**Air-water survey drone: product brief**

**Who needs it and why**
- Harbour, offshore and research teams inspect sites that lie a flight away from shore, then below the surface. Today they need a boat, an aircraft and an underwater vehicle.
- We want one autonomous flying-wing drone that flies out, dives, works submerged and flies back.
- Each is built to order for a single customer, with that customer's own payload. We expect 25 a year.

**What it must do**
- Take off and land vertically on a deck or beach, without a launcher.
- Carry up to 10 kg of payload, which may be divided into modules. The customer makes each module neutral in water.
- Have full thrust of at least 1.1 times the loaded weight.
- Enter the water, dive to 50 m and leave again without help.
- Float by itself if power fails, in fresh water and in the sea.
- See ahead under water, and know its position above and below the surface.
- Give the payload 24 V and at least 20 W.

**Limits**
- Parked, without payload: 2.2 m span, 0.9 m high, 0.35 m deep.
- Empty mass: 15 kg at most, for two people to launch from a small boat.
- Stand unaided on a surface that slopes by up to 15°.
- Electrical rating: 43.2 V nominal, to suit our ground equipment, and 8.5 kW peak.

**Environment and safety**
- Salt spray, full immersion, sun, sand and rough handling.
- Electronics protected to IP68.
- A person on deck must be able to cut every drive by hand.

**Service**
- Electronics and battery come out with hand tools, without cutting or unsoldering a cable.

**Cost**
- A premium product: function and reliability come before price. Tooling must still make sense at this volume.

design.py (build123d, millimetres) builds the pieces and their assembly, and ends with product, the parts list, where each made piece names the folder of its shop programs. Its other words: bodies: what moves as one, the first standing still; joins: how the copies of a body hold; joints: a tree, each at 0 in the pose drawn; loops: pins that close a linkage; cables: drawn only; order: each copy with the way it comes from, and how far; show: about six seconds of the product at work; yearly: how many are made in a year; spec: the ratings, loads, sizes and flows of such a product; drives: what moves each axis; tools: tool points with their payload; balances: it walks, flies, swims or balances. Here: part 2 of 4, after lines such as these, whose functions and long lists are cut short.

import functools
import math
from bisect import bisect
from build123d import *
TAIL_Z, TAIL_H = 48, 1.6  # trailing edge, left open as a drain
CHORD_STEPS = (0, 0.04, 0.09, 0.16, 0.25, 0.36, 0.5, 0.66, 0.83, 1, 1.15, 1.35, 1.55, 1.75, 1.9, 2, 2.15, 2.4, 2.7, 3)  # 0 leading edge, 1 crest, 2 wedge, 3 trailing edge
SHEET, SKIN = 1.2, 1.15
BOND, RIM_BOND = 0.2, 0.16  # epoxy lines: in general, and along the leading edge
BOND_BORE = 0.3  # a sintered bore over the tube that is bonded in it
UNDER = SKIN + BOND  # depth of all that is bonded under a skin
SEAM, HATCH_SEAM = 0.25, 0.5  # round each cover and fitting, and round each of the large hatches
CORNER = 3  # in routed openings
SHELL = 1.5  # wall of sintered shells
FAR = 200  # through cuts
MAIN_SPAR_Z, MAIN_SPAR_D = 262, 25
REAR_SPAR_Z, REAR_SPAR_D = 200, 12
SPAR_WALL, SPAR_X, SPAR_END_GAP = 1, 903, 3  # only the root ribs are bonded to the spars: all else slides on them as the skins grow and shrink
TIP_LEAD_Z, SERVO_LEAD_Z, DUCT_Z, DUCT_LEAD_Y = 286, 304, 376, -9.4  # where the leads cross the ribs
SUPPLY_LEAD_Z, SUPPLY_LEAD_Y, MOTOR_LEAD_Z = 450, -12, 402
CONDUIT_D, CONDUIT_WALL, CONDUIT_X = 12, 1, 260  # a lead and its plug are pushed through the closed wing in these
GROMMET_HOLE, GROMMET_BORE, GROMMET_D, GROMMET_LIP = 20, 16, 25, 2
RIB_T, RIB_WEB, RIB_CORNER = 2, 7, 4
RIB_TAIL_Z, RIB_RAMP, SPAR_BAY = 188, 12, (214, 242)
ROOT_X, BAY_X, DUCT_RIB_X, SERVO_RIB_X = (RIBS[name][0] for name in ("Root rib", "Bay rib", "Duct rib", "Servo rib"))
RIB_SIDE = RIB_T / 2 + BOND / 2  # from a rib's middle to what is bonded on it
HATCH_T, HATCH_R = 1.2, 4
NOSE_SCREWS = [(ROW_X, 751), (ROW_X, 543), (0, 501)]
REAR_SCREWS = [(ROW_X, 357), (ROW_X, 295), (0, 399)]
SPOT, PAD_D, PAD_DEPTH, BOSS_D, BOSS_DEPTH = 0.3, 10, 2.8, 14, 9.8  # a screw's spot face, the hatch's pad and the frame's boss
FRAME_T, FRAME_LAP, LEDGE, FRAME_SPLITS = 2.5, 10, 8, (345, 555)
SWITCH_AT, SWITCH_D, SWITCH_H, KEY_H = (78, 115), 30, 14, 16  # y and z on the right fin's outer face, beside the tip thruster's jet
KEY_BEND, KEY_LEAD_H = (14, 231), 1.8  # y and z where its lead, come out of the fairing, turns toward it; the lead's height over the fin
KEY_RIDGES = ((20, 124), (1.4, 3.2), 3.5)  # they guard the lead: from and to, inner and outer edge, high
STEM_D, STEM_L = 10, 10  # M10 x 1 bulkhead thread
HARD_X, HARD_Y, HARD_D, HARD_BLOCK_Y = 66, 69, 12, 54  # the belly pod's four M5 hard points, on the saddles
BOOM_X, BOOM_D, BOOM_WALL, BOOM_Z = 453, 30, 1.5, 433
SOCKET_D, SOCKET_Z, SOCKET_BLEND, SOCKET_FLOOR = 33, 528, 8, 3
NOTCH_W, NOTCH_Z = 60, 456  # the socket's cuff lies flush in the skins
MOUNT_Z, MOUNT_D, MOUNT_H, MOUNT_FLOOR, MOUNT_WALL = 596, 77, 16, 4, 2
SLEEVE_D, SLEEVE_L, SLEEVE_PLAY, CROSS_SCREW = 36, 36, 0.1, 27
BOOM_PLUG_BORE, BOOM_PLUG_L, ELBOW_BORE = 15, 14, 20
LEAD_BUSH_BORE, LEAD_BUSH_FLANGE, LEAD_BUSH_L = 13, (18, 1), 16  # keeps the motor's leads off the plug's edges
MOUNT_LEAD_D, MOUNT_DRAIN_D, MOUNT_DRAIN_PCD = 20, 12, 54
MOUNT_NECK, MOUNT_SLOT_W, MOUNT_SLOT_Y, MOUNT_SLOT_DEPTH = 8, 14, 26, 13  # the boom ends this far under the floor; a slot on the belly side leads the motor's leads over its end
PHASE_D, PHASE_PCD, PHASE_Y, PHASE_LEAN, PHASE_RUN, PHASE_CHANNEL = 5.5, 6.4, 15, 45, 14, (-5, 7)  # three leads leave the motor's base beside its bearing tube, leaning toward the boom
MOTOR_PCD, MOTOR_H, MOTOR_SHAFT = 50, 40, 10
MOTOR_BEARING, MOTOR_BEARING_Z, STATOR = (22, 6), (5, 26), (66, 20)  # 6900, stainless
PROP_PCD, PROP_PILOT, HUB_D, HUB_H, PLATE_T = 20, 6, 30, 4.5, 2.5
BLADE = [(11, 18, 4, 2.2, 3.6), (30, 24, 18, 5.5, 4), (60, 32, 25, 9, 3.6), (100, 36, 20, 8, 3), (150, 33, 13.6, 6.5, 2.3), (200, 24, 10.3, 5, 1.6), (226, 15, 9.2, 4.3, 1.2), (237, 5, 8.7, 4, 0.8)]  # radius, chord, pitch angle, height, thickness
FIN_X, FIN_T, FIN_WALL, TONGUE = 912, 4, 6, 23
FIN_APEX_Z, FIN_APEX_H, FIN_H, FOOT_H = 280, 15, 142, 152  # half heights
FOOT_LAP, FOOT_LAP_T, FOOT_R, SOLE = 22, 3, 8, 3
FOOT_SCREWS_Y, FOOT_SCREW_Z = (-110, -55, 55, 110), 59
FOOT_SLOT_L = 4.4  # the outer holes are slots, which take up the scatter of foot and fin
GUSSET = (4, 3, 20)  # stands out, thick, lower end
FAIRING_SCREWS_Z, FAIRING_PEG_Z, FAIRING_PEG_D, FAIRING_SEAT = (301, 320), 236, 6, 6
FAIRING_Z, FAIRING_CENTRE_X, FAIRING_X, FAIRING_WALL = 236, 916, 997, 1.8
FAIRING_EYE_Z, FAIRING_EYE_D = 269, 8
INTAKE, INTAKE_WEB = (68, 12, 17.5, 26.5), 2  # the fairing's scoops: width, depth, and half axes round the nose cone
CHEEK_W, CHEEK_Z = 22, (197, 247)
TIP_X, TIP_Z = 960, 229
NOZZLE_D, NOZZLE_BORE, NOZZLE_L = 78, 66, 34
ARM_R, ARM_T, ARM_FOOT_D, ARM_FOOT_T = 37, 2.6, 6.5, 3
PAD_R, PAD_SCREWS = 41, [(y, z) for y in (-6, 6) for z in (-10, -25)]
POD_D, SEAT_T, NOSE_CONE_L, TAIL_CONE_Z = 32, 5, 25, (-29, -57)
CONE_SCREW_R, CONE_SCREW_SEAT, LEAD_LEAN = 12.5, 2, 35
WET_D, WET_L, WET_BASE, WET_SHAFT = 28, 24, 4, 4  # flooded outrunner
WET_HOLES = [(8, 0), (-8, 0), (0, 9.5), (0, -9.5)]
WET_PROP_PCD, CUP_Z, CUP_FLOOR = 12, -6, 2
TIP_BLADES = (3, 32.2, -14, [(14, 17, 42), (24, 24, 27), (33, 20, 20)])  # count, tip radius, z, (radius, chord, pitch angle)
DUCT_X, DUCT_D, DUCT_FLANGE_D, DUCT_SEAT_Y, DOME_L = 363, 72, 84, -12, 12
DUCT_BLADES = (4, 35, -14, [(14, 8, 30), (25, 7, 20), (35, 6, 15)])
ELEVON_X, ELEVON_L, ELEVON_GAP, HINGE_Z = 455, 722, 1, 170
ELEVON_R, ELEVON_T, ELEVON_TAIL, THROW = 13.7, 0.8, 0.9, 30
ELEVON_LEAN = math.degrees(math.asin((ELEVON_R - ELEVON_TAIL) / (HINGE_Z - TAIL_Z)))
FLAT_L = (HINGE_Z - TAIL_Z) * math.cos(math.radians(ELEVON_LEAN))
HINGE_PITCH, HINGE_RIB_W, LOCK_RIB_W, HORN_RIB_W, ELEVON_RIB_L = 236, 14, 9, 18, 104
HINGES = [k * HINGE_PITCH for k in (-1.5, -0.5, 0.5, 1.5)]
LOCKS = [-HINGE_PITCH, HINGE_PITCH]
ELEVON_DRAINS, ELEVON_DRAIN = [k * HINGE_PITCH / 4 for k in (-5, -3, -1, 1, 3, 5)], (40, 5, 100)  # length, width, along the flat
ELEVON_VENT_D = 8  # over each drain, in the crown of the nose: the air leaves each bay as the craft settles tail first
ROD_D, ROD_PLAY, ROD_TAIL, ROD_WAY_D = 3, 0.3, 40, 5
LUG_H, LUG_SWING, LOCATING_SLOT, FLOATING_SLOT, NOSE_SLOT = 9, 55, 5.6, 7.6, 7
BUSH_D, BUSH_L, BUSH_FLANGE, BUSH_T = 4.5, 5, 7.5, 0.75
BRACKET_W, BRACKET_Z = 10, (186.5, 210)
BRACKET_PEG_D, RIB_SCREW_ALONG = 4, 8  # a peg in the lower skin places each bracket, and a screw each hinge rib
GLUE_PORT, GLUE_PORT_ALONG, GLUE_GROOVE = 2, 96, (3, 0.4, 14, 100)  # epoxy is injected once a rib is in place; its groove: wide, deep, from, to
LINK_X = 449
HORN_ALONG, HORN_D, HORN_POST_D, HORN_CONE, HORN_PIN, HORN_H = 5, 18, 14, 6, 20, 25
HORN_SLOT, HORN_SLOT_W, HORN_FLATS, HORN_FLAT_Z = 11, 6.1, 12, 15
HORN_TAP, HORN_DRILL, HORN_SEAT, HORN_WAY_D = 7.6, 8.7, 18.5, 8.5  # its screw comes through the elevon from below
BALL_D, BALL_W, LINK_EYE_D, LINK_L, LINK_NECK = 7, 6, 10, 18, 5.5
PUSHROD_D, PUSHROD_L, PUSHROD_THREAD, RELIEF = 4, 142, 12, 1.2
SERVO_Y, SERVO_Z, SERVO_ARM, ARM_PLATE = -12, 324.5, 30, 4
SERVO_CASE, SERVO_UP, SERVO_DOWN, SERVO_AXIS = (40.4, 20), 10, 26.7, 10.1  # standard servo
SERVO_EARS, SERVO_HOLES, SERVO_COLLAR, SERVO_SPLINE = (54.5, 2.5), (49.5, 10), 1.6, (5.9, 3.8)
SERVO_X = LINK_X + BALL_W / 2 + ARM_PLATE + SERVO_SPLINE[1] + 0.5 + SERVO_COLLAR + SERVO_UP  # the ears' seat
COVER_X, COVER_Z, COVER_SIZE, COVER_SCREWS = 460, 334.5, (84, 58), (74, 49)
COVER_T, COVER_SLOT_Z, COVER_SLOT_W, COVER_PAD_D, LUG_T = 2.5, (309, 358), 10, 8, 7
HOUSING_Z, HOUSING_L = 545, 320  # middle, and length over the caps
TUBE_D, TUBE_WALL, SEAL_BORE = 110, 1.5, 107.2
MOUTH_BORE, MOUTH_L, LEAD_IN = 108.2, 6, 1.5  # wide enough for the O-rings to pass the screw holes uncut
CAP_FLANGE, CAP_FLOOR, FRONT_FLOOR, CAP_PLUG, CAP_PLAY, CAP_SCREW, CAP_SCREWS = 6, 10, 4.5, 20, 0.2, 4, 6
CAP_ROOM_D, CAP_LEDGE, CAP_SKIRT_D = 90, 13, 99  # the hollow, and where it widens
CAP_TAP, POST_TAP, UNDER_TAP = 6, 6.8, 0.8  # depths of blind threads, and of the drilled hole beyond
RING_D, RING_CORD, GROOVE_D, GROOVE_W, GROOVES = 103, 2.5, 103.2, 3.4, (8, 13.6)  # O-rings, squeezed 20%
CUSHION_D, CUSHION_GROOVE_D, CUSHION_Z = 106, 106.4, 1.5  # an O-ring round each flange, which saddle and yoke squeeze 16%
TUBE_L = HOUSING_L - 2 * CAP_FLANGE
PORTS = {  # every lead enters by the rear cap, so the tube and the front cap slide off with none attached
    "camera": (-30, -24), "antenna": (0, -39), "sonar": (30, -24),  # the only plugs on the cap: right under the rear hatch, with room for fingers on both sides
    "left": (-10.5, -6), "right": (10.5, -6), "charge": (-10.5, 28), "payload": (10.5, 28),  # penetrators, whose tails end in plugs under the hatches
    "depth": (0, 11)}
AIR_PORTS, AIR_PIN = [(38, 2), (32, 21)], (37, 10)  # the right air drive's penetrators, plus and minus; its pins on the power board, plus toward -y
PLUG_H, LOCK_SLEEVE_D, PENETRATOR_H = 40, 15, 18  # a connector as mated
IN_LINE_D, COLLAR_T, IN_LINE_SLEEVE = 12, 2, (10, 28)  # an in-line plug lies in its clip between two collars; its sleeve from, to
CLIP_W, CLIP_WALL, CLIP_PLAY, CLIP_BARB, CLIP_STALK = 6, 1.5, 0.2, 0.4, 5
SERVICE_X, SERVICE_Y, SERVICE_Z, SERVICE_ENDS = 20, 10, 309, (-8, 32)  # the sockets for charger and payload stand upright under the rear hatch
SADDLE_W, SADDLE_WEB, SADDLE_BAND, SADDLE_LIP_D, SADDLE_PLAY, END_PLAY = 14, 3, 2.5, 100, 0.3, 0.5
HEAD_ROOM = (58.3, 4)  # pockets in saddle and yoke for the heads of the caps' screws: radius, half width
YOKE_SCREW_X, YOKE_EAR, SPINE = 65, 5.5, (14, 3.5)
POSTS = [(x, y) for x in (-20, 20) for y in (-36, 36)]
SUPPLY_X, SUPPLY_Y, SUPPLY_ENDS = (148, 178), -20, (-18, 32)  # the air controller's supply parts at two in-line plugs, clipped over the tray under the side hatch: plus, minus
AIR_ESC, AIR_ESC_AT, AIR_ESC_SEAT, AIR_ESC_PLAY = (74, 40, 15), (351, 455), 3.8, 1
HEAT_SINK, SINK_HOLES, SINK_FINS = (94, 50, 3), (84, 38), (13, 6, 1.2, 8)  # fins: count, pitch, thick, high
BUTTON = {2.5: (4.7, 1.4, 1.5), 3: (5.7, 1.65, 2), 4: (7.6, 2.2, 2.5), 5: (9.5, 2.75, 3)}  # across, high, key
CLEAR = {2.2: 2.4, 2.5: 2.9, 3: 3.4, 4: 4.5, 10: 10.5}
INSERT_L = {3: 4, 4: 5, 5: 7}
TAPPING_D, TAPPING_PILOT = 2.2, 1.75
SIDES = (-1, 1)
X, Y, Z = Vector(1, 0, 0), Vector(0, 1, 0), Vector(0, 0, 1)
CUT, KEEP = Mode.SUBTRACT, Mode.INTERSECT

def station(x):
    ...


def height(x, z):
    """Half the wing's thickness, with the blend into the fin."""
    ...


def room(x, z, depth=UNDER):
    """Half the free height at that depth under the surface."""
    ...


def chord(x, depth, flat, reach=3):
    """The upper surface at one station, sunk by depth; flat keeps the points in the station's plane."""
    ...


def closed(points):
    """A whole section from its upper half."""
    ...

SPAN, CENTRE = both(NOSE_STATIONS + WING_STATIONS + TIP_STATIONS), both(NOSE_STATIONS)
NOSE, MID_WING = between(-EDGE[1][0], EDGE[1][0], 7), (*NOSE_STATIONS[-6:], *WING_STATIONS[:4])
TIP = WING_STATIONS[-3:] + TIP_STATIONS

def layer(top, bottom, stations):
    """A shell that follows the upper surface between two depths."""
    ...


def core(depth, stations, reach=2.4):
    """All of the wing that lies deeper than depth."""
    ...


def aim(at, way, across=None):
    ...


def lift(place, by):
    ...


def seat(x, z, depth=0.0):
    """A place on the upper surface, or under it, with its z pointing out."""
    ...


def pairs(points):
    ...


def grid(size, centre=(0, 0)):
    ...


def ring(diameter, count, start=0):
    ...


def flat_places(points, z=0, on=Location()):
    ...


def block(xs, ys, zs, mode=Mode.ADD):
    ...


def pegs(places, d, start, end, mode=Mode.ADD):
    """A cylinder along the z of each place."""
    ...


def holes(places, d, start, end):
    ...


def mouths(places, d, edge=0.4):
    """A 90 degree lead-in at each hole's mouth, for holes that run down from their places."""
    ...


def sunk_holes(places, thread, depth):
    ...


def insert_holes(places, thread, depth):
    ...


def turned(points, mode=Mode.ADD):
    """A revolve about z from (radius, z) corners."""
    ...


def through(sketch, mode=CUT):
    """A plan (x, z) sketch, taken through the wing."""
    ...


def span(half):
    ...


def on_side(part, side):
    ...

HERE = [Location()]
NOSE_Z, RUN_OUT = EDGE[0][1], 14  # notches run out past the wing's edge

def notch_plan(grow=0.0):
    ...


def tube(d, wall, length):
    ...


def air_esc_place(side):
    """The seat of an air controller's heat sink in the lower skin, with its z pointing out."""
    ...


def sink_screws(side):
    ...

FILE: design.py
@functools.cache
def make_right_controller_frame():
    """Bonded on the lower skin and between two ribs, it frames the opening through which the controller and its leads are reached"""
    place, pocket = Plane(air_esc_place(1)), [v + 2 * AIR_ESC_PLAY for v in HEAT_SINK[:2]]
    with BuildPart() as ledge:
        add(layer(UNDER, UNDER + FRAME_T, MID_WING).mirror(Plane.XZ))
        block((BAY_X + RIB_SIDE, DUCT_RIB_X - RIB_SIDE), span(FAR), [AIR_ESC_AT[1] + s * (pocket[1] / 2 + LEDGE) for s in SIDES], KEEP)
        with BuildPart():
            with BuildSketch(place.offset(-FRAME_T)):
                RectangleRounded(*(v + 2 * FRAME_T for v in pocket), CORNER + FRAME_T)
            extrude(amount=FRAME_T + AIR_ESC_SEAT)
            add(core(UNDER + FRAME_T / 2, MID_WING), mode=KEEP)
        pegs(sink_screws(1), 8, -7, -FRAME_T / 2)
        for size, amount in ((pocket, AIR_ESC[2]), ([v + AIR_ESC_PLAY for v in AIR_ESC[:2]], -AIR_ESC[2])):
            with BuildSketch(place):
                RectangleRounded(*size, CORNER)
            extrude(amount=amount, mode=CUT)
        insert_holes(sink_screws(1), 3, 8)
    return ledge.part


def make_left_controller_frame():
    return on_side(make_right_controller_frame(), -1)


# ---------------------------------------------------------------- air drives

ELBOW_R = BOOM_Z - SOCKET_FLOOR - MOTOR_LEAD_Z


def make_boom_socket():
    """A length of leading edge with the boom's tube blended into it, bonded between two ribs. Its elbow turns the motor's leads toward their controller."""
    axis, floor = [Pos(BOOM_X, 0, 0)], BOOM_Z - SOCKET_FLOOR
    bend_x = BOOM_X - ELBOW_R
    with BuildPart() as socket:
        add(core(0, MID_WING))
        pegs(axis, SOCKET_D, floor, SOCKET_Z)
        fillet([e for e in socket.edges() if abs(e.center().X - BOOM_X) < SOCKET_D and NOTCH_Z < e.bounding_box().min.Z and e.geom_type == GeomType.BSPLINE], SOCKET_BLEND)
        through(notch_plan(-SEAM), KEEP)
        with BuildPart():
            add(core(UNDER, MID_WING))
            block((DUCT_RIB_X + RIB_SIDE, SERVO_RIB_X - RIB_SIDE), span(FAR), (floor, SOCKET_Z), KEEP)
        with BuildPart(mode=CUT):
            add(core(UNDER + SHELL, MID_WING))
            block((DUCT_RIB_X, SERVO_RIB_X), span(FAR), (BOOM_Z, SOCKET_Z), KEEP)
            holes(axis, SOCKET_D + 1, floor, SOCKET_Z)
        holes(axis, BOOM_D + BOND_BORE, BOOM_Z, SOCKET_Z)
        with BuildSketch(Plane.XY.offset(floor)):
            with Locations((BOOM_X, 0)):
                Circle(ELBOW_BORE / 2 + SHELL)
                Circle(ELBOW_BORE / 2, mode=CUT)
        revolve(axis=Axis((bend_x, 0, floor), Y), revolution_arc=90)
        add(aim((bend_x, 0, MOTOR_LEAD_Z), -X) * tube(ELBOW_BORE + 2 * SHELL, SHELL, bend_x - DUCT_RIB_X - RIB_T - GROMMET_LIP))
        holes(axis, ELBOW_BORE, floor, BOOM_Z)
        mouths([lift(axis[0], BOOM_Z)], ELBOW_BORE, SOCKET_FLOOR - 0.5)
        mouths([lift(axis[0], SOCKET_Z)], BOOM_D + BOND_BORE)
    return socket.part


def cross_screws(z, radius):
    return [aim((0, s * radius, z), s * Y) for s in SIDES]


def make_boom():
    with BuildPart() as boom:
        add(tube(BOOM_D, BOOM_WALL, MOUNT_Z - MOUNT_NECK - BOOM_Z))
        holes(cross_screws(MOUNT_Z - BOOM_Z - CROSS_SCREW, BOOM_D / 2), CLEAR[4], -2 * BOOM_WALL, 1)
    return boom.part


BOOM_PLUG_D = BOOM_D - 2 * BOOM_WALL - BOND


def make_boom_plug():
    """Bonded in the boom, it gives the motor mount's two screws their thread"""
    r, bore, half = BOOM_PLUG_D / 2, BOOM_PLUG_BORE / 2, BOOM_PLUG_L / 2
    with BuildPart() as plug:
        turned([(bore, -half), (r, -half), (r, half - 0.5), (r - 0.5, half), (bore, half)])
        holes(cross_screws(0, r), 4, bore - r - 1, 1)
    return plug.part


def make_lead_bush():
    bore, r, flange, t = LEAD_BUSH_BORE / 2, (BOOM_PLUG_BORE - BOND / 2) / 2, LEAD_BUSH_FLANGE[0] / 2, LEAD_BUSH_FLANGE[1]
    end = t - LEAD_BUSH_L
    with BuildPart() as bush:
        turned([(bore + 0.5, t), (bore, t - 0.5), (bore, end + 0.3), (bore + 0.3, end), (r - 0.3, end), (r, end + 0.3), (r, 0), (flange, 0), (flange, t)])
    return bush.part


DRAIN_POINTS = ring(MOUNT_DRAIN_PCD, 4, 180)[:3]  # the leads take the place of the fourth
PHASE_PLACE = aim((0, PHASE_Y, 0), Z.rotate(Axis.X, -PHASE_LEAN), X)  # on the motor's base, with its z along the leads


def make_motor_mount():
    r, bore, lead = MOUNT_D / 2, (BOOM_D + SLEEVE_PLAY) / 2, MOUNT_LEAD_D / 2
    with BuildPart() as mount:
        turned([(lead, -MOUNT_NECK), (bore, -MOUNT_NECK), (bore, 0.5 - SLEEVE_L), (bore + 0.5, -SLEEVE_L), (SLEEVE_D / 2 - 1, -SLEEVE_L), (SLEEVE_D / 2, 1 - SLEEVE_L), (SLEEVE_D / 2, 0), (r - 2, 0), (r, 2),
                (r, MOUNT_H), (r - MOUNT_WALL + 0.5, MOUNT_H), (r - MOUNT_WALL, MOUNT_H - 0.5), (r - MOUNT_WALL, MOUNT_FLOOR), (lead, MOUNT_FLOOR)])
        sunk_holes([aim((x, y, 0), -Z) for x, y in ring(MOTOR_PCD, 4, 45)], 4, MOUNT_FLOOR)
        holes(flat_places(DRAIN_POINTS), MOUNT_DRAIN_D, 0, MOUNT_FLOOR)
        with BuildSketch(Plane.XY.offset(MOUNT_FLOOR)):
            SlotCenterPoint((0, MOUNT_SLOT_Y / 2), (0, MOUNT_SLOT_Y), MOUNT_SLOT_W)
        extrude(amount=-MOUNT_SLOT_DEPTH, mode=CUT)
        sunk_holes(cross_screws(-CROSS_SCREW, SLEEVE_D / 2), 4, 5)
    return mount.part


def make_air_motor_base():
    r, pilot, tube_r = MOUNT_D / 2, MOUNT_D / 2 - MOUNT_WALL - 0.1, MOTOR_BEARING[0] / 2
    rim, low, high = MOUNT_H - MOUNT_FLOOR + 0.5, *MOTOR_BEARING_Z
    with BuildPart() as base:
        turned([(0, 0), (pilot - 0.6, 0), (pilot, 0.6), (pilot, rim), (r, rim), (r, 19), (r - 1.5, 19), (r - 1.5, rim + 1), (r - 4, rim + 1), (r - 4, 6), (tube_r + 2, 6), (tube_r + 2, high + MOTOR_BEARING[1]), (tube_r, high + MOTOR_BEARING[1]),
                (tube_r, high), (tube_r - 1.5, high), (tube_r - 1.5, low + MOTOR_BEARING[1]), (tube_r, low + MOTOR_BEARING[1]), (tube_r, 1), (0, 1)])
        holes(flat_places(ring(MOTOR_PCD, 4, 45)), 4, 0, 6)
        holes(flat_places(DRAIN_POINTS), MOUNT_DRAIN_D, 0, 6)
        with Locations(PHASE_PLACE):
            block(span(MOUNT_SLOT_W / 2), PHASE_CHANNEL, span(MOUNT_SLOT_W), CUT)
    return base.part


def windings(bore, d, z, stack, teeth):
    with BuildPart() as stator:
        with BuildSketch(Plane.XY.offset(z)):
            Circle(d / 2)
            with PolarLocations(d * 0.42, teeth):
                Rectangle(d * 0.24, d * 0.4 / teeth, mode=CUT)
            Circle(bore / 2, mode=CUT)
        extrude(amount=stack)
    return stator.part


def make_air_motor_windings():
    return windings(MOTOR_BEARING[0] + 4, STATOR[0], 12.5, STATOR[1], 24)


def make_air_motor_bearing():
    return tube(MOTOR_BEARING[0], (MOTOR_BEARING[0] - MOTOR_SHAFT - 0.04) / 2, MOTOR_BEARING[1])


def make_air_motor_bell():
    r, shaft, low, high = MOUNT_D / 2, MOTOR_SHAFT / 2, MOTOR_BEARING_Z[0] - 0.1, MOTOR_BEARING_Z[1] + MOTOR_BEARING[1] + 0.1
    magnets = STATOR[0] / 2 + 0.3
    with BuildPart() as bell:
        turned([(0, 2), (shaft + 2, 2), (shaft + 2, low), (shaft, low), (shaft, high), (shaft + 2, high), (shaft + 2, 33), (14, 33), (14, 37), (26, 37), (magnets, 34), (magnets, 14), (r - 1.8, 14), (r - 1.8, 19.5), (r, 19.5), (r, 36),
                (r - 2, 37.5), (26, MOTOR_H), (PROP_PILOT / 2, MOTOR_H), (PROP_PILOT / 2, MOTOR_H + 4), (0, MOTOR_H + 4)])
        holes(flat_places(ring(50, 8, 22.5)), 13, 33, MOTOR_H)
        holes(flat_places(ring(PROP_PCD, 4, 45)), 3, 33, MOTOR_H)
    return bell.part


def blade(rows):
    """Elliptic sections along x, from (radius, chord, pitch angle, height, thickness)."""
    return Solid.make_loft([Wire([Edge.make_ellipse(c / 2, t / 2, Plane(origin=(r, 0, z), x_dir=Y.rotate(Axis.X, -angle), z_dir=X))]) for r, c, angle, z, t in rows])


@functools.cache
def make_left_propeller():
    with BuildPart() as propeller:
        pegs(HERE, HUB_D, 0, HUB_H)
        with PolarLocations(0, 2):
            add(blade(BLADE))
        holes(HERE, HUB_D + 2, HUB_H, 2 * HUB_H)
        holes(HERE, PROP_PILOT + 0.05, -1, HUB_H)
        holes(flat_places(ring(PROP_PCD, 4, 45)), 3.2, -1, HUB_H)
    return propeller.part


def make_right_propeller():
    return make_left_propeller().mirror(Plane.XZ)


def make_hub_plate():
    with BuildPart() as washer:
        pegs(HERE, HUB_D, 0, PLATE_T)
        chamfer(washer.edges().sort_by(Axis.Z)[-1], 0.5)
        sunk_holes(flat_places(ring(PROP_PCD, 4, 45), PLATE_T), 3, PLATE_T)
    return washer.part


# ---------------------------------------------------------------- fins, feet and fairings

def fin_places(points, x=FIN_X):
    return [aim((x, y, z), X) for y, z in points]


FOOT_POINTS, FAIRING_POINTS = [(y, FOOT_SCREW_Z) for y in FOOT_SCREWS_Y], [(0, z) for z in FAIRING_SCREWS_Z]
KEY_PLACE = aim((FIN_X, *SWITCH_AT), X, Vector(0, KEY_BEND[0] - SWITCH_AT[0], KEY_BEND[1] - SWITCH_AT[1]).normalized())  # with its x along the lead


def make_tip_fin():
    """Both halves of the fin, with a hollow tongue that is bonded between the skins and slides on the spars' ends. One fin fits both sides: on the left the key's hole and ridges stay empty."""
    face, inner = FIN_X - FIN_T, FIN_X - FIN_WALL
    mouth = face - TONGUE
    with BuildPart() as fin:
        add(core(UNDER, TIP, 3))
        block((mouth, face + 1), span(FAR), (TAIL_Z + 0.5, NOSE_Z), KEEP)
        with BuildPart(mode=CUT):
            add(core(UNDER + SHELL, TIP, 2.7))
            block((0, face), span(FAR), (2 * TAIL_Z + 5, NOSE_Z), KEEP)
            block((inner, face), span(FAR), (RIB_TAIL_Z, NOSE_Z), CUT)
            for z, d in ((MAIN_SPAR_Z, MAIN_SPAR_D + 8), (REAR_SPAR_Z, REAR_SPAR_D + 4)):
                holes(fin_places([(0, z)], face), d, -TONGUE - 1, 0)
        with BuildSketch(Plane.YZ.offset(face)):
            Polygon((-FIN_H, TAIL_Z), (FIN_H, TAIL_Z), (FIN_APEX_H, FIN_APEX_Z), (-FIN_APEX_H, FIN_APEX_Z), align=None)
            add(Face(closed(chord(face, 0, True, 2))).transform_shape(Plane.YZ.offset(face).forward_transform))
        extrude(amount=FIN_T)
        for z, d in ((MAIN_SPAR_Z, MAIN_SPAR_D + BOND_BORE), (REAR_SPAR_Z, REAR_SPAR_D + BOND_BORE)):
            holes(fin_places([(0, z)], SPAR_X + SPAR_END_GAP), d, -TONGUE, 0)
            mouths([aim((mouth, 0, z), -X)], d, 0.8)
        for z, d in ((HINGE_Z, ROD_WAY_D), (TIP_LEAD_Z, CONDUIT_D + BOND_BORE), (FAIRING_PEG_Z, FAIRING_PEG_D + 0.3)):
            holes(fin_places([(0, z)]), d, -FIN_WALL - 1, 0)
        mouths([aim((inner, 0, TIP_LEAD_Z), -X)], CONDUIT_D + BOND_BORE, 0.8)
        insert_holes(fin_places(FAIRING_POINTS), 3, FIN_WALL + 1)
        insert_holes(fin_places(FOOT_POINTS), 3, FIN_T + 0.5)
        holes([KEY_PLACE], CLEAR[10], -FIN_T - 1, 0)
        with Locations(KEY_PLACE):
            for s in SIDES:
                block(KEY_RIDGES[0], [s * v for v in KEY_RIDGES[1]], (-1, KEY_RIDGES[2]))
    return fin.part


def make_foot():
    """The fin stands on the foot's upper edge; the lap outside takes the screws."""
    with BuildPart() as foot:
        with BuildSketch(Plane.YZ.offset(FIN_X - FIN_T)) as outline:
            Polygon((-FOOT_H, 0), (FOOT_H, 0), (FOOT_H, TAIL_Z / 2), (FIN_H, TAIL_Z), (-FIN_H, TAIL_Z), (-FOOT_H, TAIL_Z / 2), align=None)
            fillet([v for v in outline.vertices() if v.Y < TAIL_Z], FOOT_R)
        extrude(amount=FIN_T)
        lap = FIN_H - FOOT_LAP * (FIN_H - FIN_APEX_H) / (FIN_APEX_Z - TAIL_Z) - 2
        with BuildSketch(Plane.YZ.offset(FIN_X)):
            with Locations((0, TAIL_Z + (FOOT_LAP - FOOT_R) / 2)):
                RectangleRounded(2 * lap, FOOT_LAP + FOOT_R, FOOT_R)
        extrude(amount=FOOT_LAP_T)
        block((FIN_X, FIN_X + FOOT_LAP_T), span(FOOT_H - FOOT_R), (0, SOLE))
        block((FIN_X - FIN_T - GUSSET[0], FIN_X - FIN_T), span(GUSSET[1] / 2), (GUSSET[2], TAIL_Z))
        holes(fin_places(FOOT_POINTS[1:-1]), CLEAR[3], 0, FOOT_LAP_T)
        with BuildSketch(Plane.YZ.offset(FIN_X)):
            with Locations(FOOT_POINTS[0], FOOT_POINTS[-1]):
                SlotOverall(FOOT_SLOT_L, CLEAR[3])
        extrude(amount=FOOT_LAP_T, mode=CUT)
    return foot.part


def fairing_body(wall):
    """A quarter ellipse in plan, which starts from the tip's section."""
    edge, _, _, half = station(FIN_X)
    wires = []
    for angle in (None, 8, 20, 32, 44, 55, 65, 74, 81, 86)[:9 if wall else 10]:
        a = math.radians(angle or 0)
        x = FAIRING_CENTRE_X + (FAIRING_X - FAIRING_CENTRE_X - wall) * math.sin(a) if angle else FIN_X - wall
        length, high = (edge - FAIRING_Z - 2 * wall) * math.cos(a), half * math.cos(a) ** 0.45 - wall
        shares = [math.cos(u * math.pi / 2) for u in CHORD_STEPS if u <= 1]
        wires.append(closed([Vector(x, -high * math.sqrt(1 - s ** 2.6), FAIRING_Z + wall + length * s) for s in shares]))
    return Solid.make_loft(wires)


def intake_plan(grow=0.0, scoops=True):
    width, depth, across, along = INTAKE
    with BuildSketch() as plan:
        if scoops:
            with Locations((TIP_X - 2, FAIRING_Z)):
                RectangleRounded(width + 2 * grow, 2 * (depth + grow), depth * 0.8)
        with Locations((TIP_X, TIP_Z + SEAT_T)):
            Ellipse(across + grow, along + grow)
        with Locations((TIP_X, FAIRING_EYE_Z)):
            Circle(FAIRING_EYE_D / 2 + 1.5 * grow)
    return plan.sketch


LEAD_WAY = Z.rotate(Axis.Y, -LEAD_LEAN)  # the thruster's lead leaves its nose cone leaning inboard
LEAD_START = Vector(-2, 0, SEAT_T + 6)


def make_tip_fairing():
    screws = fin_places(FAIRING_POINTS)
    with BuildPart() as fairing:
        add(fairing_body(0))
        through(intake_plan())
        with BuildPart(mode=CUT):
            add(fairing_body(FAIRING_WALL))
            through(intake_plan(SHELL))
            holes(screws, 9.5, -2, FAR)
        block((FIN_X, TIP_X - PAD_R), span(CHEEK_W / 2), CHEEK_Z)
        with BuildPart():
            block((TIP_X - PAD_R, TIP_X + INTAKE[0] / 2 - 1), span(INTAKE_WEB / 2), (TIP_Z + SEAT_T + 0.5, FAIRING_Z + INTAKE[1] + 1))
            through(intake_plan(scoops=False))
        pegs(fin_places([(0, FAIRING_PEG_Z)]), FAIRING_PEG_D, -4, 0)
        block((FIN_X, FIN_X + 4), (KEY_BEND[0] - 2, KEY_BEND[0] + 2), (FAIRING_Z - 1, FAIRING_Z + 3), CUT)  # a notch for the key's lead
        holes(screws, CLEAR[3], 0, FAIRING_SEAT)
        holes(screws, 6.5, FAIRING_SEAT, FAR)
        sunk_holes([aim((FIN_X, y, TIP_Z + z), -X) for y, z in PAD_SCREWS], 3, TIP_X - PAD_R - FIN_X)
        holes([aim(Vector(TIP_X, 0, TIP_Z) + LEAD_START, LEAD_WAY)], 8, 0, 30)
    return fairing.part


# ---------------------------------------------------------------- water drives

def ogive(d, z0, z1, pointed=False, mode=Mode.ADD):
    with BuildSketch(Plane.XZ) as section:
        with BuildLine():
            Polyline((0, z1), (0, z0), (d / 2, z0))
            if pointed:
                TangentArc((d / 2, z0), (1.5, z1), tangent=(0, z1 - z0))
                Line((1.5, z1), (0, z1))
            else:
                Spline((d / 2, z0), (d / 2 * math.sqrt(0.5), z0 + (z1 - z0) * math.sqrt(0.5)), (0, z1), tangents=((0, 1), (-1, 0)))
        make_face()
    revolve(section.sketch, Axis.Z, mode=mode)


ARM_POINTS, CONE_POINTS = ring(2 * ARM_R, 4), ring(2 * CONE_SCREW_R, 2, 45)
PAD_PLACES = [aim((-PAD_R, y, z), -X) for y, z in PAD_SCREWS]


def make_nozzle():
    """The nozzle, with its mounting pad toward -x and the tail cone on four vanes."""
    outer, bore = NOZZLE_D / 2, NOZZLE_BORE / 2
    with BuildPart() as nozzle:
        with BuildSketch(Plane.XZ):
            with BuildLine():
                Polyline((bore, -5), (bore, 6 - NOZZLE_L), (bore + 2.5, -NOZZLE_L), (outer - 1, -NOZZLE_L), (outer, -10), (outer, -2))
                RadiusArc((outer, -2), (outer - 2, 0), -2)
                Line((outer - 2, 0), (bore + 3, 0))
                RadiusArc((bore + 3, 0), (bore, -5), -6)
            make_face()
        revolve(axis=Axis.Z)
        pegs(flat_places(ARM_POINTS), ARM_FOOT_D, 2 - NOZZLE_L, 0)
        block((-PAD_R, -bore - 1), span(CHEEK_W / 2), (4 - NOZZLE_L, -5))
        ogive(POD_D, *TAIL_CONE_Z, pointed=True)
        with PolarLocations(0, 4, 45):
            block((POD_D / 2 - 2, bore + 3), span(0.8), (-NOZZLE_L, TAIL_CONE_Z[0]))
        ogive(POD_D - 2 * SHELL - 2, TAIL_CONE_Z[0], TAIL_CONE_Z[1] + 4, pointed=True, mode=CUT)
        holes(HERE, 2, TAIL_CONE_Z[1], TAIL_CONE_Z[0])
        holes(flat_places(ARM_POINTS), TAPPING_PILOT, -8, 0)
        insert_holes(PAD_PLACES, 3, 6)
    return nozzle.part


def motor_seat(reach):
    """The hub that carries a flooded motor and its cone, on four arms."""
    with BuildPart() as hub:
        pegs(HERE, POD_D, 0, SEAT_T)
        with BuildSketch(Plane.XZ):
            Polygon((-reach, 0), (reach, 0), (reach, ARM_FOOT_T), (POD_D / 2, SEAT_T), (-POD_D / 2, SEAT_T), (-reach, ARM_FOOT_T), align=None)
        arms = extrude(amount=ARM_T / 2, both=True)
        add(arms.rotate(Axis.Z, 90))
        holes(HERE, 6, 0, SEAT_T)
        sunk_holes(flat_places(WET_HOLES, SEAT_T), 3, SEAT_T)
        holes(flat_places(CONE_POINTS), TAPPING_PILOT, 0, SEAT_T)
    return hub.part


def make_thruster_base():
    with BuildPart() as base:
        add(motor_seat(ARM_R - 1))
        pegs(flat_places(ARM_POINTS), ARM_FOOT_D, 0, ARM_FOOT_T)
        holes(flat_places(ARM_POINTS), ARM_FOOT_D - 1, ARM_FOOT_T, SEAT_T)
        holes(flat_places(ARM_POINTS), CLEAR[TAPPING_D], 0, SEAT_T)
    return base.part


def cone(length, lead):
    with BuildPart() as cap:
        ogive(POD_D, 0, length)
        ogive(POD_D - 13, 0, length - 4, mode=CUT)
        holes(flat_places(CONE_POINTS), CLEAR[TAPPING_D], 0, length)
        holes(flat_places(CONE_POINTS), 4.8, CONE_SCREW_SEAT, length)
        if lead:
            holes([aim(LEAD_START - Z * SEAT_T, LEAD_WAY)], 7, 0, length)
    return cap.part


def make_nose_cone():
    return cone(NOSE_CONE_L, True)


def make_duct_dome():
    return cone(DOME_L, False)


def duct_place(side):
    return aim((side * DUCT_X, DUCT_SEAT_Y, DUCT_Z), -Y, X)

def duct_sleeve(side):
    """Lines the opening between the skins; the motor hangs on its four spokes."""
    axis = [aim((DUCT_X, 0, DUCT_Z), -Y)]
    with BuildPart() as liner:
        add(core(UNDER, MID_WING))
        pegs(axis, DUCT_FLANGE_D, -FAR, FAR, KEEP)
        with BuildPart(mode=CUT):
            add(core(UNDER + SHELL, MID_WING))
            holes(axis, DUCT_D + 2 * SHELL, -FAR, FAR)
        holes(axis, DUCT_D, -FAR, FAR)
        holes([aim((DUCT_X, DUCT_LEAD_Y, DUCT_Z), -X)], 5, 0, DUCT_D)
    with BuildPart() as sleeve:
        add(on_side(liner.part, side))
        add(duct_place(side) * motor_seat(DUCT_D / 2 + SHELL / 2))
    return sleeve.part


def make_right_sleeve():
    return duct_sleeve(1)


def make_left_sleeve():
    return duct_sleeve(-1)


def water_propeller(blades, hand):
    """Its hub is a cup that fits round the motor's rotor."""
    count, tip, z, rows = blades
    with BuildPart() as propeller:
        with PolarLocations(0, count):
            add(blade([(r, c, angle, z, 2.4 - r / 40) for r, c, angle in rows]))
        pegs(HERE, 2 * tip - 0.2, -FAR, FAR, KEEP)
        pegs(HERE, POD_D, -WET_L - CUP_FLOOR, CUP_Z)
        holes(HERE, WET_D + 0.3, -WET_L, 0)
        mouths([Pos(0, 0, CUP_Z)], WET_D + 0.3)
        holes(flat_places(ring(WET_PROP_PCD, 2)), CLEAR[2.5], -WET_L - CUP_FLOOR, 0)
    return propeller.part.mirror(Plane.XZ) if hand > 0 else propeller.part


def make_right_tip_propeller():
    return water_propeller(TIP_BLADES, 1)


def make_left_tip_propeller():
    return water_propeller(TIP_BLADES, -1)


def make_right_duct_propeller():
    return water_propeller(DUCT_BLADES, 1)


def make_left_duct_propeller():
    return water_propeller(DUCT_BLADES, -1)


def make_wet_motor_base():
    """Base and bearing tube, with its two polymer bushes."""
    shaft = WET_SHAFT / 2 + 0.03
    with BuildPart() as base:
        turned([(0, 0), (WET_D / 2, 0), (WET_D / 2, -WET_BASE), (4.5, -WET_BASE), (4.5, 4 - WET_L), (shaft, 4 - WET_L), (shaft, -3.5), (3.8, -3.5), (3.8, -1), (0, -1)])
        holes(flat_places(WET_HOLES), 3, -WET_BASE, 0)
    return base.part


def make_wet_motor_windings():
    return windings(9, 22, 5 - WET_L, 13, 12)


def make_wet_motor_rotor():
    """Magnet can, shaft, and the collar that takes reverse thrust."""
    r, shaft = WET_D / 2, WET_SHAFT / 2
    with BuildPart() as rotor:
        turned([(0, -1.4), (3.4, -1.4), (3.4, -3.4), (shaft, -3.4), (shaft, 3.9 - WET_L), (r - 2.6, 3.9 - WET_L), (r - 2.6, -WET_BASE - 0.6), (r, -WET_BASE - 0.6), (r, -WET_L), (0, -WET_L)])
        holes(flat_places(ring(WET_PROP_PCD, 2)), 2.5, -WET_L, 4 - WET_L)
    return rotor.part


# ---------------------------------------------------------------- elevons and their drive

def flat_seat(side, x, along, r=ELEVON_R):
    """A place on an elevon's upper (-1) or lower (1) flat, along it from where the nose ends."""
    out = (side * Y).rotate(Axis.X, -side * ELEVON_LEAN)
    return aim(X * x + out * r + (-Z).rotate(Axis.X, -side * ELEVON_LEAN) * along, out, X)


def elevon_section(r, length):
    nose, tail = ([tuple(flat_seat(s, 0, along, r).position)[1:] for s in SIDES] for along in (0, length))
    with BuildSketch(Plane.YZ) as section:
        with BuildLine():
            Polyline(nose[0], *tail, nose[1])
            add(Edge.make_three_point_arc(nose[1], (0, r), nose[0]).to_splines().edges())
        make_face()
    return section.sketch


RIB_R = ELEVON_R - ELEVON_T - 0.15
HORN_X = LINK_X - ELEVON_X
ELEVON_VENTS, ELEVON_VENT_DEPTH = [aim((x, 0, ELEVON_R), Z, X) for x in ELEVON_DRAINS], 5
LOCK_WAY = flat_seat(1, 0, HORN_ALONG, RIB_R).position.normalized()
LOCK_INSERT_R = 8
HORN_SCREW = flat_seat(-1, 0, HORN_ALONG) * aim(-Z * HORN_SEAT, -Z)  # under its head, in the horn rib


@functools.cache
def make_right_elevon():
    """One sheet, bent round the nose and bonded shut at the trailing edge."""
    swing = math.radians(LUG_SWING)
    with BuildPart() as skin:
        extrude(elevon_section(ELEVON_R, FLAT_L), amount=ELEVON_L / 2, both=True)
        extrude(elevon_section(ELEVON_R - ELEVON_T, FLAT_L), amount=ELEVON_L / 2, both=True, mode=CUT)
        with BuildSketch(*[Plane.YZ.offset(x) for x in HINGES]):
            Polygon((0, 0), (20 * math.sin(swing), 20 * math.cos(swing)), (0, 20), (-20 * math.sin(swing), 20 * math.cos(swing)), align=None)
        extrude(amount=NOSE_SLOT / 2, both=True, mode=CUT)
        holes([flat_seat(-1, HORN_X, HORN_ALONG), *[flat_seat(1, x, HORN_ALONG) for x in LOCKS]], CLEAR[4], -ELEVON_T, 0)
        holes([Pos(HORN_X, 0, 0) * HORN_SCREW], HORN_WAY_D, 0, ELEVON_R)
        holes(ELEVON_VENTS, ELEVON_VENT_D, -ELEVON_VENT_DEPTH, 0)
        holes([flat_seat(1, x, RIB_SCREW_ALONG) for x in HINGES], CLEAR[TAPPING_D], -ELEVON_T, 0)
        holes([flat_seat(1, x, GLUE_PORT_ALONG) for x in (*HINGES, *LOCKS, HORN_X)], GLUE_PORT, -ELEVON_T, 0)
        with BuildSketch(*[Plane(flat_seat(1, x, ELEVON_DRAIN[2])) for x in ELEVON_DRAINS]):
            SlotOverall(*ELEVON_DRAIN[:2])
        extrude(amount=-ELEVON_T, mode=CUT)
    return skin.part


def make_left_elevon():
    return on_side(make_right_elevon(), -1)


def elevon_rib(width):
    """It slides in dry; a groove on each face and a hole between them then spread the epoxy."""
    wide, deep, start, end = GLUE_GROOVE
    with BuildPart() as rib:
        extrude(elevon_section(RIB_R, ELEVON_RIB_L), amount=width / 2, both=True)
        with Locations(*[flat_seat(s, 0, (start + end) / 2, RIB_R) for s in SIDES]):
            Box(wide, end - start, 2 * deep, mode=CUT)
        holes([flat_seat(1, 0, GLUE_PORT_ALONG, RIB_R)], GLUE_PORT, -RIB_R, 0)
        with BuildSketch(Plane.YZ) as window:
            Polygon(*[tuple(flat_seat(s, 0, along, RIB_R - SHELL).position)[1:] for s, along in ((-1, 11), (-1, 88), (1, 88), (1, 11))], align=None)
            fillet(window.vertices(), 1.5)
        extrude(amount=width, both=True, mode=CUT)
        holes([aim((0, 0, 0), X)], ROD_D + ROD_PLAY, -width, width)
        mouths([aim(s * X * width / 2, s * X) for s in SIDES], ROD_D + ROD_PLAY, 0.8)
    return rib.part


def hinge_rib(slot):
    with BuildPart() as rib:
        add(elevon_rib(HINGE_RIB_W))
        lean = math.tan(math.radians(THROW + 2))
        with BuildSketch(Plane.YZ):
            Polygon((-3, -5.3), (3, -5.3), (3 + 25 * lean, 19.7), (-3 - 25 * lean, 19.7), align=None)
        extrude(amount=slot / 2, both=True, mode=CUT)
        holes([flat_seat(1, 0, RIB_SCREW_ALONG, RIB_R)], TAPPING_PILOT, -8, 0)
    return rib.part


def make_hinge_rib():
    return hinge_rib(FLOATING_SLOT)


def make_locating_rib():
    return hinge_rib(LOCATING_SLOT)


def make_lock_rib():
    """Its set screw holds the hinge rod."""
    with BuildPart() as rib:
        add(elevon_rib(LOCK_RIB_W))
        holes([aim((0, 0, 0), LOCK_WAY)], 4, LOCK_INSERT_R - INSERT_L[3], 2 * RIB_R)
        holes([aim((0, 0, 0), LOCK_WAY)], 3.1, 0, RIB_R)
    return rib.part


def make_horn_rib():
    with BuildPart() as rib:
        add(elevon_rib(HORN_RIB_W))
        holes([HORN_SCREW], CLEAR[4], -HORN_SEAT, 0)
        holes([HORN_SCREW], HORN_WAY_D, 0, ELEVON_R)
    return rib.part


BUSH_X = BUSH_L / 2 - BUSH_T  # the lug's face under the bush's flange


def make_hinge_bracket():
    """Bonded between the skins, and free to slide on the rear spar"""
    with BuildPart() as bracket:
        with BuildSketch(Plane.YZ):
            Polygon(*[(s * room(ELEVON_X, z, SKIN + BOND / 2), z - HINGE_Z) for s, z in ((1, BRACKET_Z[0]), (1, BRACKET_Z[1]), (-1, BRACKET_Z[1]), (-1, BRACKET_Z[0]))], align=None)
        extrude(amount=BRACKET_W / 2, both=True)
        with BuildSketch(Plane.YZ.offset(BUSH_X)):
            SlotCenterPoint((0, (BRACKET_Z[0] - HINGE_Z) / 2), (0, 0), LUG_H)
        extrude(amount=BUSH_T - BUSH_L)
        pegs([aim((0, 0, REAR_SPAR_Z - HINGE_Z), Y)], BRACKET_PEG_D, 0, height(ELEVON_X, REAR_SPAR_Z))
        chamfer(bracket.edges().sort_by(Axis.Y)[-1], 0.3)
        holes([aim((0, 0, REAR_SPAR_Z - HINGE_Z), X)], REAR_SPAR_D + BOND_BORE, -BRACKET_W, BRACKET_W)
        mouths([aim((s * BRACKET_W / 2, 0, REAR_SPAR_Z - HINGE_Z), s * X) for s in SIDES], REAR_SPAR_D + BOND_BORE)
        holes([aim((0, 0, 0), X)], BUSH_D, -BUSH_L, BUSH_L)
    return bracket.part


def make_hinge_bush():
    bore = ROD_D / 2 + 0.025
    with BuildPart() as bush:
        turned([(bore + 0.3, BUSH_T), (bore, BUSH_T - 0.3), (bore, BUSH_T - BUSH_L + 0.3), (bore + 0.3, BUSH_T - BUSH_L), (BUSH_D / 2 - 0.2, BUSH_T - BUSH_L), (BUSH_D / 2, BUSH_T - BUSH_L + 0.5), (BUSH_D / 2, 0), (BUSH_FLANGE / 2, 0), (BUSH_FLANGE / 2, BUSH_T)])
    return bush.part


def make_hinge_rod():
    with BuildPart() as rod:
        pegs(HERE, ROD_D, 0, ELEVON_L + ROD_TAIL)
        chamfer(rod.edges().filter_by(GeomType.CIRCLE), 0.5)
    return rod.part


def stud(d, length, z=0.0, way=-1):
    """The corners of a threaded stud that stands on a shoulder at z, from the shoulder to the axis, with its relief."""
    root = d / 2 - 0.35 - d / 25
    return [(r, z + way * along) for r, along in ((root, 0), (root, RELIEF), (d / 2, RELIEF), (d / 2, length - 0.5), (d / 2 - 0.5, length), (0, length))]


def make_horn():
    r, post = HORN_D / 2, HORN_POST_D / 2
    pin = [aim((0, 0, HORN_PIN), X)]
    with BuildPart() as horn:
        turned([(0, HORN_H), (post - 1, HORN_H), (post, HORN_H - 1), (post, HORN_CONE), (r, 1.5), (r, 0), (0, 0)])
        holes(HERE, 4, 0, HORN_TAP)
        holes(HERE, 3.3, 0, HORN_DRILL)
        block(span(HORN_SLOT_W / 2), span(r), (HORN_SLOT, HORN_H), CUT)
        for s in SIDES:
            block((s * HORN_FLATS / 2, s * r), span(r), (HORN_FLAT_Z, HORN_H), CUT)
        holes(pin, 3.1, -r, 0)
        holes(pin, 3, 0, r)
    return horn.part


def make_pushrod():
    r, shoulder = PUSHROD_D / 2, PUSHROD_L / 2 - PUSHROD_THREAD
    with BuildPart() as rod:
        turned([*stud(3, PUSHROD_THREAD, -shoulder)[::-1], (r, -shoulder), (r, shoulder), *stud(3, PUSHROD_THREAD, shoulder, 1)])
    return rod.part


def make_link_body():
    with BuildPart() as body:
        pegs([aim((0, 0, 0), X)], LINK_EYE_D, *span(BALL_W / 2 - 1))
        pegs(HERE, LINK_NECK, -LINK_L, -LINK_EYE_D / 2 + 1)
        holes(HERE, 3, -LINK_L, 10 - LINK_L)
        Sphere(BALL_D / 2 + 0.03, mode=CUT)
    return body.part


def make_link_ball():
    with BuildPart() as ball:
        Sphere(BALL_D / 2, rotation=(0, 90, 0))
        block(span(BALL_W / 2), span(BALL_D), span(BALL_D), KEEP)
        holes([aim((0, 0, 0), X)], 3, -BALL_W, BALL_W)
    return ball.part


SERVO_MID = SERVO_AXIS - SERVO_CASE[0] / 2
SERVO_TOP = SERVO_UP + SERVO_COLLAR
ARM_Z = SERVO_X - LINK_X - BALL_W / 2  # the arm's outer face, from the ears' seat


def make_servo_case():
    with BuildPart() as case:
        with BuildSketch(Plane.XY.offset(-SERVO_DOWN)):
            with Locations((SERVO_MID, 0)):
                RectangleRounded(*SERVO_CASE, 1)
        extrude(amount=SERVO_DOWN + SERVO_UP)
        with BuildSketch():
            with Locations((SERVO_MID, 0)):
                RectangleRounded(SERVO_EARS[0], SERVO_CASE[1], 1.6)
        extrude(amount=SERVO_EARS[1])
        pegs(HERE, 13, SERVO_UP, SERVO_TOP)
        pegs([Pos(-8, 0, 0)], 10, SERVO_UP, SERVO_TOP)
        holes(HERE, SERVO_SPLINE[0] + 0.1, SERVO_TOP - 6, SERVO_TOP)
        holes(flat_places(grid(SERVO_HOLES, (SERVO_MID, 0))), 4.4, 0, SERVO_EARS[1])
    return case.part


def make_servo_output():
    with BuildPart() as output:
        pegs(HERE, SERVO_SPLINE[0], SERVO_TOP - 5.9, SERVO_TOP + SERVO_SPLINE[1])
    return output.part


def make_servo_arm():
    """Aluminium arm with its 25-tooth socket and centre screw."""
    with BuildPart() as arm:
        with BuildSketch(Plane.XY.offset(ARM_Z)):
            SlotCenterPoint((SERVO_ARM / 2, 0), (0, 0), 7)
        extrude(amount=-ARM_PLATE)
        pegs(HERE, 11, SERVO_TOP + 0.5, ARM_Z)
        pegs(HERE, BUTTON[3][0], ARM_Z, ARM_Z + BUTTON[3][1])
        holes(HERE, SERVO_SPLINE[0], SERVO_TOP, SERVO_TOP + SERVO_SPLINE[1])
        holes([Pos(SERVO_ARM, 0, 0)], 3, 0, ARM_Z)
    return arm.part


def servo_place(side, across=-Z):
    return aim((side * SERVO_X, SERVO_Y, SERVO_Z), -side * X, across)


def servo_screws(side):
    return flat_places(grid(SERVO_HOLES, (SERVO_MID, 0)), on=servo_place(side))


def cover_screws(side, depth=0.0):
    return [seat(side * x, z, depth) for x, z in grid(COVER_SCREWS, (COVER_X, COVER_Z))]


CASE_Z = (SERVO_Z - SERVO_AXIS - 0.3, SERVO_Z - SERVO_AXIS + SERVO_CASE[0] + 0.3)
COVER_SPAN = (COVER_Z - COVER_SIZE[1] / 2, COVER_Z + COVER_SIZE[1] / 2)


@functools.cache
def make_right_cover():
    """The servo is screwed to two lugs under its cover, and comes out with it."""
    with BuildPart() as cover:
        add(layer(0, COVER_T, MID_WING))
        with BuildSketch() as plan:
            with Locations((COVER_X, COVER_Z)):
                RectangleRounded(*COVER_SIZE, CORNER - SEAM)
            with Locations((BOOM_X, sum(COVER_SLOT_Z) / 2)):
                RectangleRounded(COVER_SLOT_W, COVER_SLOT_Z[1] - COVER_SLOT_Z[0], 1, mode=CUT)
        through(plan.sketch, KEEP)
        with BuildPart():
            add(core(HATCH_T / 2, MID_WING))
            block((SERVO_X, SERVO_X + LUG_T), (-FAR, SERVO_Y + SERVO_CASE[1] / 2), (COVER_SPAN[0] + 0.5, COVER_SPAN[1] - 0.5), KEEP)
            block(span(FIN_X), span(FAR), CASE_Z, CUT)
        pegs(cover_screws(1), COVER_PAD_D, -PAD_DEPTH, -HATCH_T + SPOT)
        sunk_holes(cover_screws(1), 3, PAD_DEPTH)
        insert_holes(servo_screws(1), 3, LUG_T - 1)
    return cover.part


def make_left_cover():
    return on_side(make_right_cover(), -1)


@functools.cache
def make_right_servo_frame():
    """A ledge for the cover, bonded under the upper skin"""
    window = COVER_X - COVER_SCREWS[0] / 2 + COVER_PAD_D
    with BuildSketch() as plan:
        with Locations(((DUCT_RIB_X + SERVO_RIB_X) / 2, COVER_Z)):
            RectangleRounded(SERVO_RIB_X - DUCT_RIB_X - 2 * RIB_SIDE, COVER_SIZE[1] + 2 * LEDGE, CORNER)
        with Locations((COVER_X, COVER_Z)):
            Rectangle(2 * (COVER_X - window), COVER_SIZE[1], mode=CUT)
    with BuildSketch() as recess:
        with Locations((COVER_X, COVER_Z)):
            RectangleRounded(*(v + 2 * SEAM for v in COVER_SIZE), CORNER)
    with BuildPart() as ledge:
        add(layer(UNDER, COVER_T + BOND + FRAME_T, MID_WING))
        through(plan.sketch, KEEP)
        pegs(cover_screws(1), COVER_PAD_D + 1, -BOSS_DEPTH + 1, -PAD_DEPTH - 0.2)
        holes(cover_screws(1), COVER_PAD_D + 0.5, -PAD_DEPTH, 1)
        block((COVER_X, SERVO_X + SERVO_DOWN + 1), span(FAR), CASE_Z, CUT)
        with BuildPart():  # a guard under the arm's slot
            add(core(COVER_T + FRAME_T / 2, MID_WING))
            block((window - SHELL, BOOM_X + COVER_SLOT_W), (-FAR, SHELL), CASE_Z, KEEP)
            block((window, SERVO_X), (-FAR, 0), COVER_SPAN, CUT)
        with BuildPart(mode=CUT):
            add(layer(0, COVER_T + BOND, MID_WING))
            through(recess.sketch, KEEP)
        insert_holes(cover_screws(1, PAD_DEPTH), 3, BOSS_DEPTH)
    return ledge.part


def make_left_servo_frame():
    return on_side(make_right_servo_frame(), -1)


# ---------------------------------------------------------------- dry housing

def radial(z, r):
    return [aim((s * r, 0, z), s * X) for s in SIDES]


def cap_screws(z, r):
    return [aim((x, y, z), (x, y, 0)) for x, y in ring(2 * r, CAP_SCREWS)]


def tapped(places, thread, depth):
    """A blind thread, with the drilled hole beyond it."""
    holes(places, thread, -depth, 0.5)
    holes(places, thread - 0.5, -depth - UNDER_TAP, 0)


def make_dry_tube():
    r, bore, seal = TUBE_D / 2, TUBE_D / 2 - TUBE_WALL, SEAL_BORE / 2
    end = [(r, 0), (MOUTH_BORE / 2 + 0.3, 0), (MOUTH_BORE / 2, 0.3), (MOUTH_BORE / 2, MOUTH_L), (seal, MOUTH_L + LEAD_IN), (seal, CAP_PLUG + 1), (bore, CAP_PLUG + 2)]
    with BuildPart() as shell:
        turned(end + [(x, TUBE_L - z) for x, z in end[::-1]])
        holes(cap_screws(CAP_SCREW, r) + cap_screws(TUBE_L - CAP_SCREW, r), CLEAR[3], -2 * TUBE_WALL, 1)
    return shell.part


PLUG_D, NECK_D, NECK_L = SEAL_BORE - CAP_PLAY, MOUTH_BORE - CAP_PLAY, MOUTH_L - CAP_PLAY
AIR_PINS = grid([2 * v for v in AIR_PIN])
REAR_CAP_PORTS, FRONT_CAP_PORTS = [*PORTS.values(), *pairs(AIR_PORTS)], [(0, 0)]


def end_cap(floor, ports, posts=()):
    """Its outer face on z = 0; two O-rings seal the plug, and the cross screws lie outside them."""
    def groove(outer, root, z):
        return (outer, z), (root / 2, z), (root / 2, z + GROOVE_W), (outer, z + GROOVE_W)

    r, plug, neck, length = TUBE_D / 2, PLUG_D / 2, NECK_D / 2, CAP_FLANGE + CAP_PLUG
    with BuildPart() as cap:
        turned([(0, 0), (r - 0.5, 0), (r, 0.5), *groove(r, CUSHION_GROOVE_D, CUSHION_Z), (r, CAP_FLANGE), (neck, CAP_FLANGE), (neck, CAP_FLANGE + NECK_L), (plug, CAP_FLANGE + NECK_L + neck - plug),
                *[p for z in GROOVES for p in groove(plug, GROOVE_D, CAP_FLANGE + z)], (plug, length - 1), (plug - 1, length),
                (CAP_SKIRT_D / 2, length), (CAP_SKIRT_D / 2, CAP_LEDGE), (CAP_ROOM_D / 2, CAP_LEDGE), (CAP_ROOM_D / 2, floor), (0, floor)])
        holes(flat_places(ports), STEM_D, 0, floor)
        tapped(cap_screws(CAP_FLANGE + CAP_SCREW, neck), 3, CAP_TAP)
        if posts:
            tapped(flat_places(posts, floor), 3, POST_TAP)
    return cap.part


def make_rear_cap():
    return end_cap(CAP_FLOOR, REAR_CAP_PORTS, POSTS)


def make_front_cap():
    return end_cap(FRONT_FLOOR, FRONT_CAP_PORTS)


def o_ring(bore):
    with BuildPart() as seal:
        Torus((bore + RING_CORD) / 2, RING_CORD / 2)
    return seal.part


def bulkhead_fitting(d, high):
    """M10 x 1 stem, and a hexagon with its own face seal."""
    with BuildPart() as fitting:
        with BuildSketch():
            RegularPolygon(7, 6, major_radius=False)
        extrude(amount=4)
        pegs(HERE, d, 4, high)
        pegs(HERE, STEM_D, -STEM_L, 0)
    return fitting.part


def make_connector():
    """The bulkhead half, with its plug's locking sleeve and boot."""
    with BuildPart() as mated:
        add(bulkhead_fitting(12, PLUG_H))
        pegs(HERE, LOCK_SLEEVE_D, 8, 28)
    return mated.part


def make_antenna_connector():
    return bulkhead_fitting(12, PLUG_H)


def make_penetrator():
    return bulkhead_fitting(13, PENETRATOR_H)


def make_tail_penetrator():
    return make_penetrator()


def in_line_plug(ends):
    """Both halves as mated, with the locking sleeve; its clip lies between the collars."""
    with BuildPart() as mated:
        pegs(HERE, IN_LINE_D, *ends)
        chamfer(mated.edges().filter_by(GeomType.CIRCLE), 1)
        for start in (-CLIP_PLAY - COLLAR_T, CLIP_W + CLIP_PLAY):
            pegs(HERE, LOCK_SLEEVE_D, start, start + COLLAR_T)
        pegs(HERE, LOCK_SLEEVE_D, *IN_LINE_SLEEVE)
    return mated.part


def make_supply_plug():
    return in_line_plug(SUPPLY_ENDS)


def make_service_socket():
    """With its blind plug."""
    return in_line_plug(SERVICE_ENDS)


def make_depth_sensor():
    with BuildPart() as sensor:
        add(bulkhead_fitting(13, 9))
        holes(HERE, 3, 6, 9)
    return sensor.part


def make_relief_valve():
    with BuildPart() as valve:
        add(bulkhead_fitting(14, 14))
        holes([aim((x, y, 9), (x, y, 0)) for x, y in ring(14, 4)], 3.5, -2, 1)
    return valve.part


def cradle_faces(end):
    """Where a saddle's band begins, where its lip meets the cap, and the lip's outer face."""
    face = HOUSING_Z + end * (HOUSING_L / 2 + END_PLAY)
    return face - end * SADDLE_W, face, face + end * SADDLE_WEB


def yoke_screws(end, y=0.0):
    return [aim((s * YOKE_SCREW_X, y, sum(cradle_faces(end)[::2]) / 2), -Y) for s in SIDES]


def hard_points(end):
    return [aim((s * HARD_X, HARD_Y, sum(cradle_faces(end)[::2]) / 2), Y) for s in SIDES]


def bridges(end):
    """Carry the band unbroken over the pockets for the screw heads."""
    pitch = 360 / CAP_SCREWS
    with PolarLocations(0, CAP_SCREWS // 2 - 1, pitch, 180 - pitch):
        block(*(span(v + SADDLE_BAND) for v in HEAD_ROOM), cradle_faces(end)[::2])


def half_seat(end):
    """The bore of a saddle or arch, with room for the cap's cross screws, which clock the housing."""
    inner, face, outer = cradle_faces(end)
    holes(HERE, TUBE_D + 2 * SADDLE_PLAY, inner, face)
    holes(HERE, SADDLE_LIP_D, face, outer)
    screw_z = HOUSING_Z + end * (TUBE_L / 2 - CAP_SCREW)
    with PolarLocations(0, CAP_SCREWS // 2, 0, 180):
        block(*map(span, HEAD_ROOM), (screw_z + end * 3.2, inner), CUT)


def saddle(end):
    """A web under the housing. Each lower corner is a block with a hard point, and a flange takes its load into the root rib."""
    inner, face, outer = cradle_faces(end)
    with BuildPart() as support:
        add(core(UNDER, CENTRE))
        block(span(ROOT_X - RIB_SIDE), (0, FAR), (inner, outer), KEEP)
        block(span(HARD_X - HARD_D / 2 - 1), span(FAR), (inner, face), CUT)
        block(span(ROOT_X - RIB_SIDE - SADDLE_BAND), (-FAR, HARD_BLOCK_Y), (inner, face), CUT)
        pegs(hard_points(end), HARD_D, HARD_BLOCK_Y - HARD_Y + 1, 0)
        insert_holes(hard_points(end), 5, 12)
        pegs(HERE, TUBE_D + 2 * (SADDLE_PLAY + SADDLE_BAND), inner, face)
        bridges(end)
        for s in SIDES:
            block((s * TUBE_D * 0.45, s * (YOKE_SCREW_X + 6)), (0, 12), (inner, face))
        block(span(FAR), (-FAR, 0), (inner, outer), CUT)
        half_seat(end)
        holes(flat_places(pairs([(YOKE_SCREW_X, 36)])), 22, face, outer)
        insert_holes(yoke_screws(end), 4, 7)
    return support.part


def make_rear_saddle():
    return saddle(-1)


def make_front_saddle():
    return saddle(1)


YOKE_SCREWS = [p for p in NOSE_SCREWS + REAR_SCREWS if not p[0]]
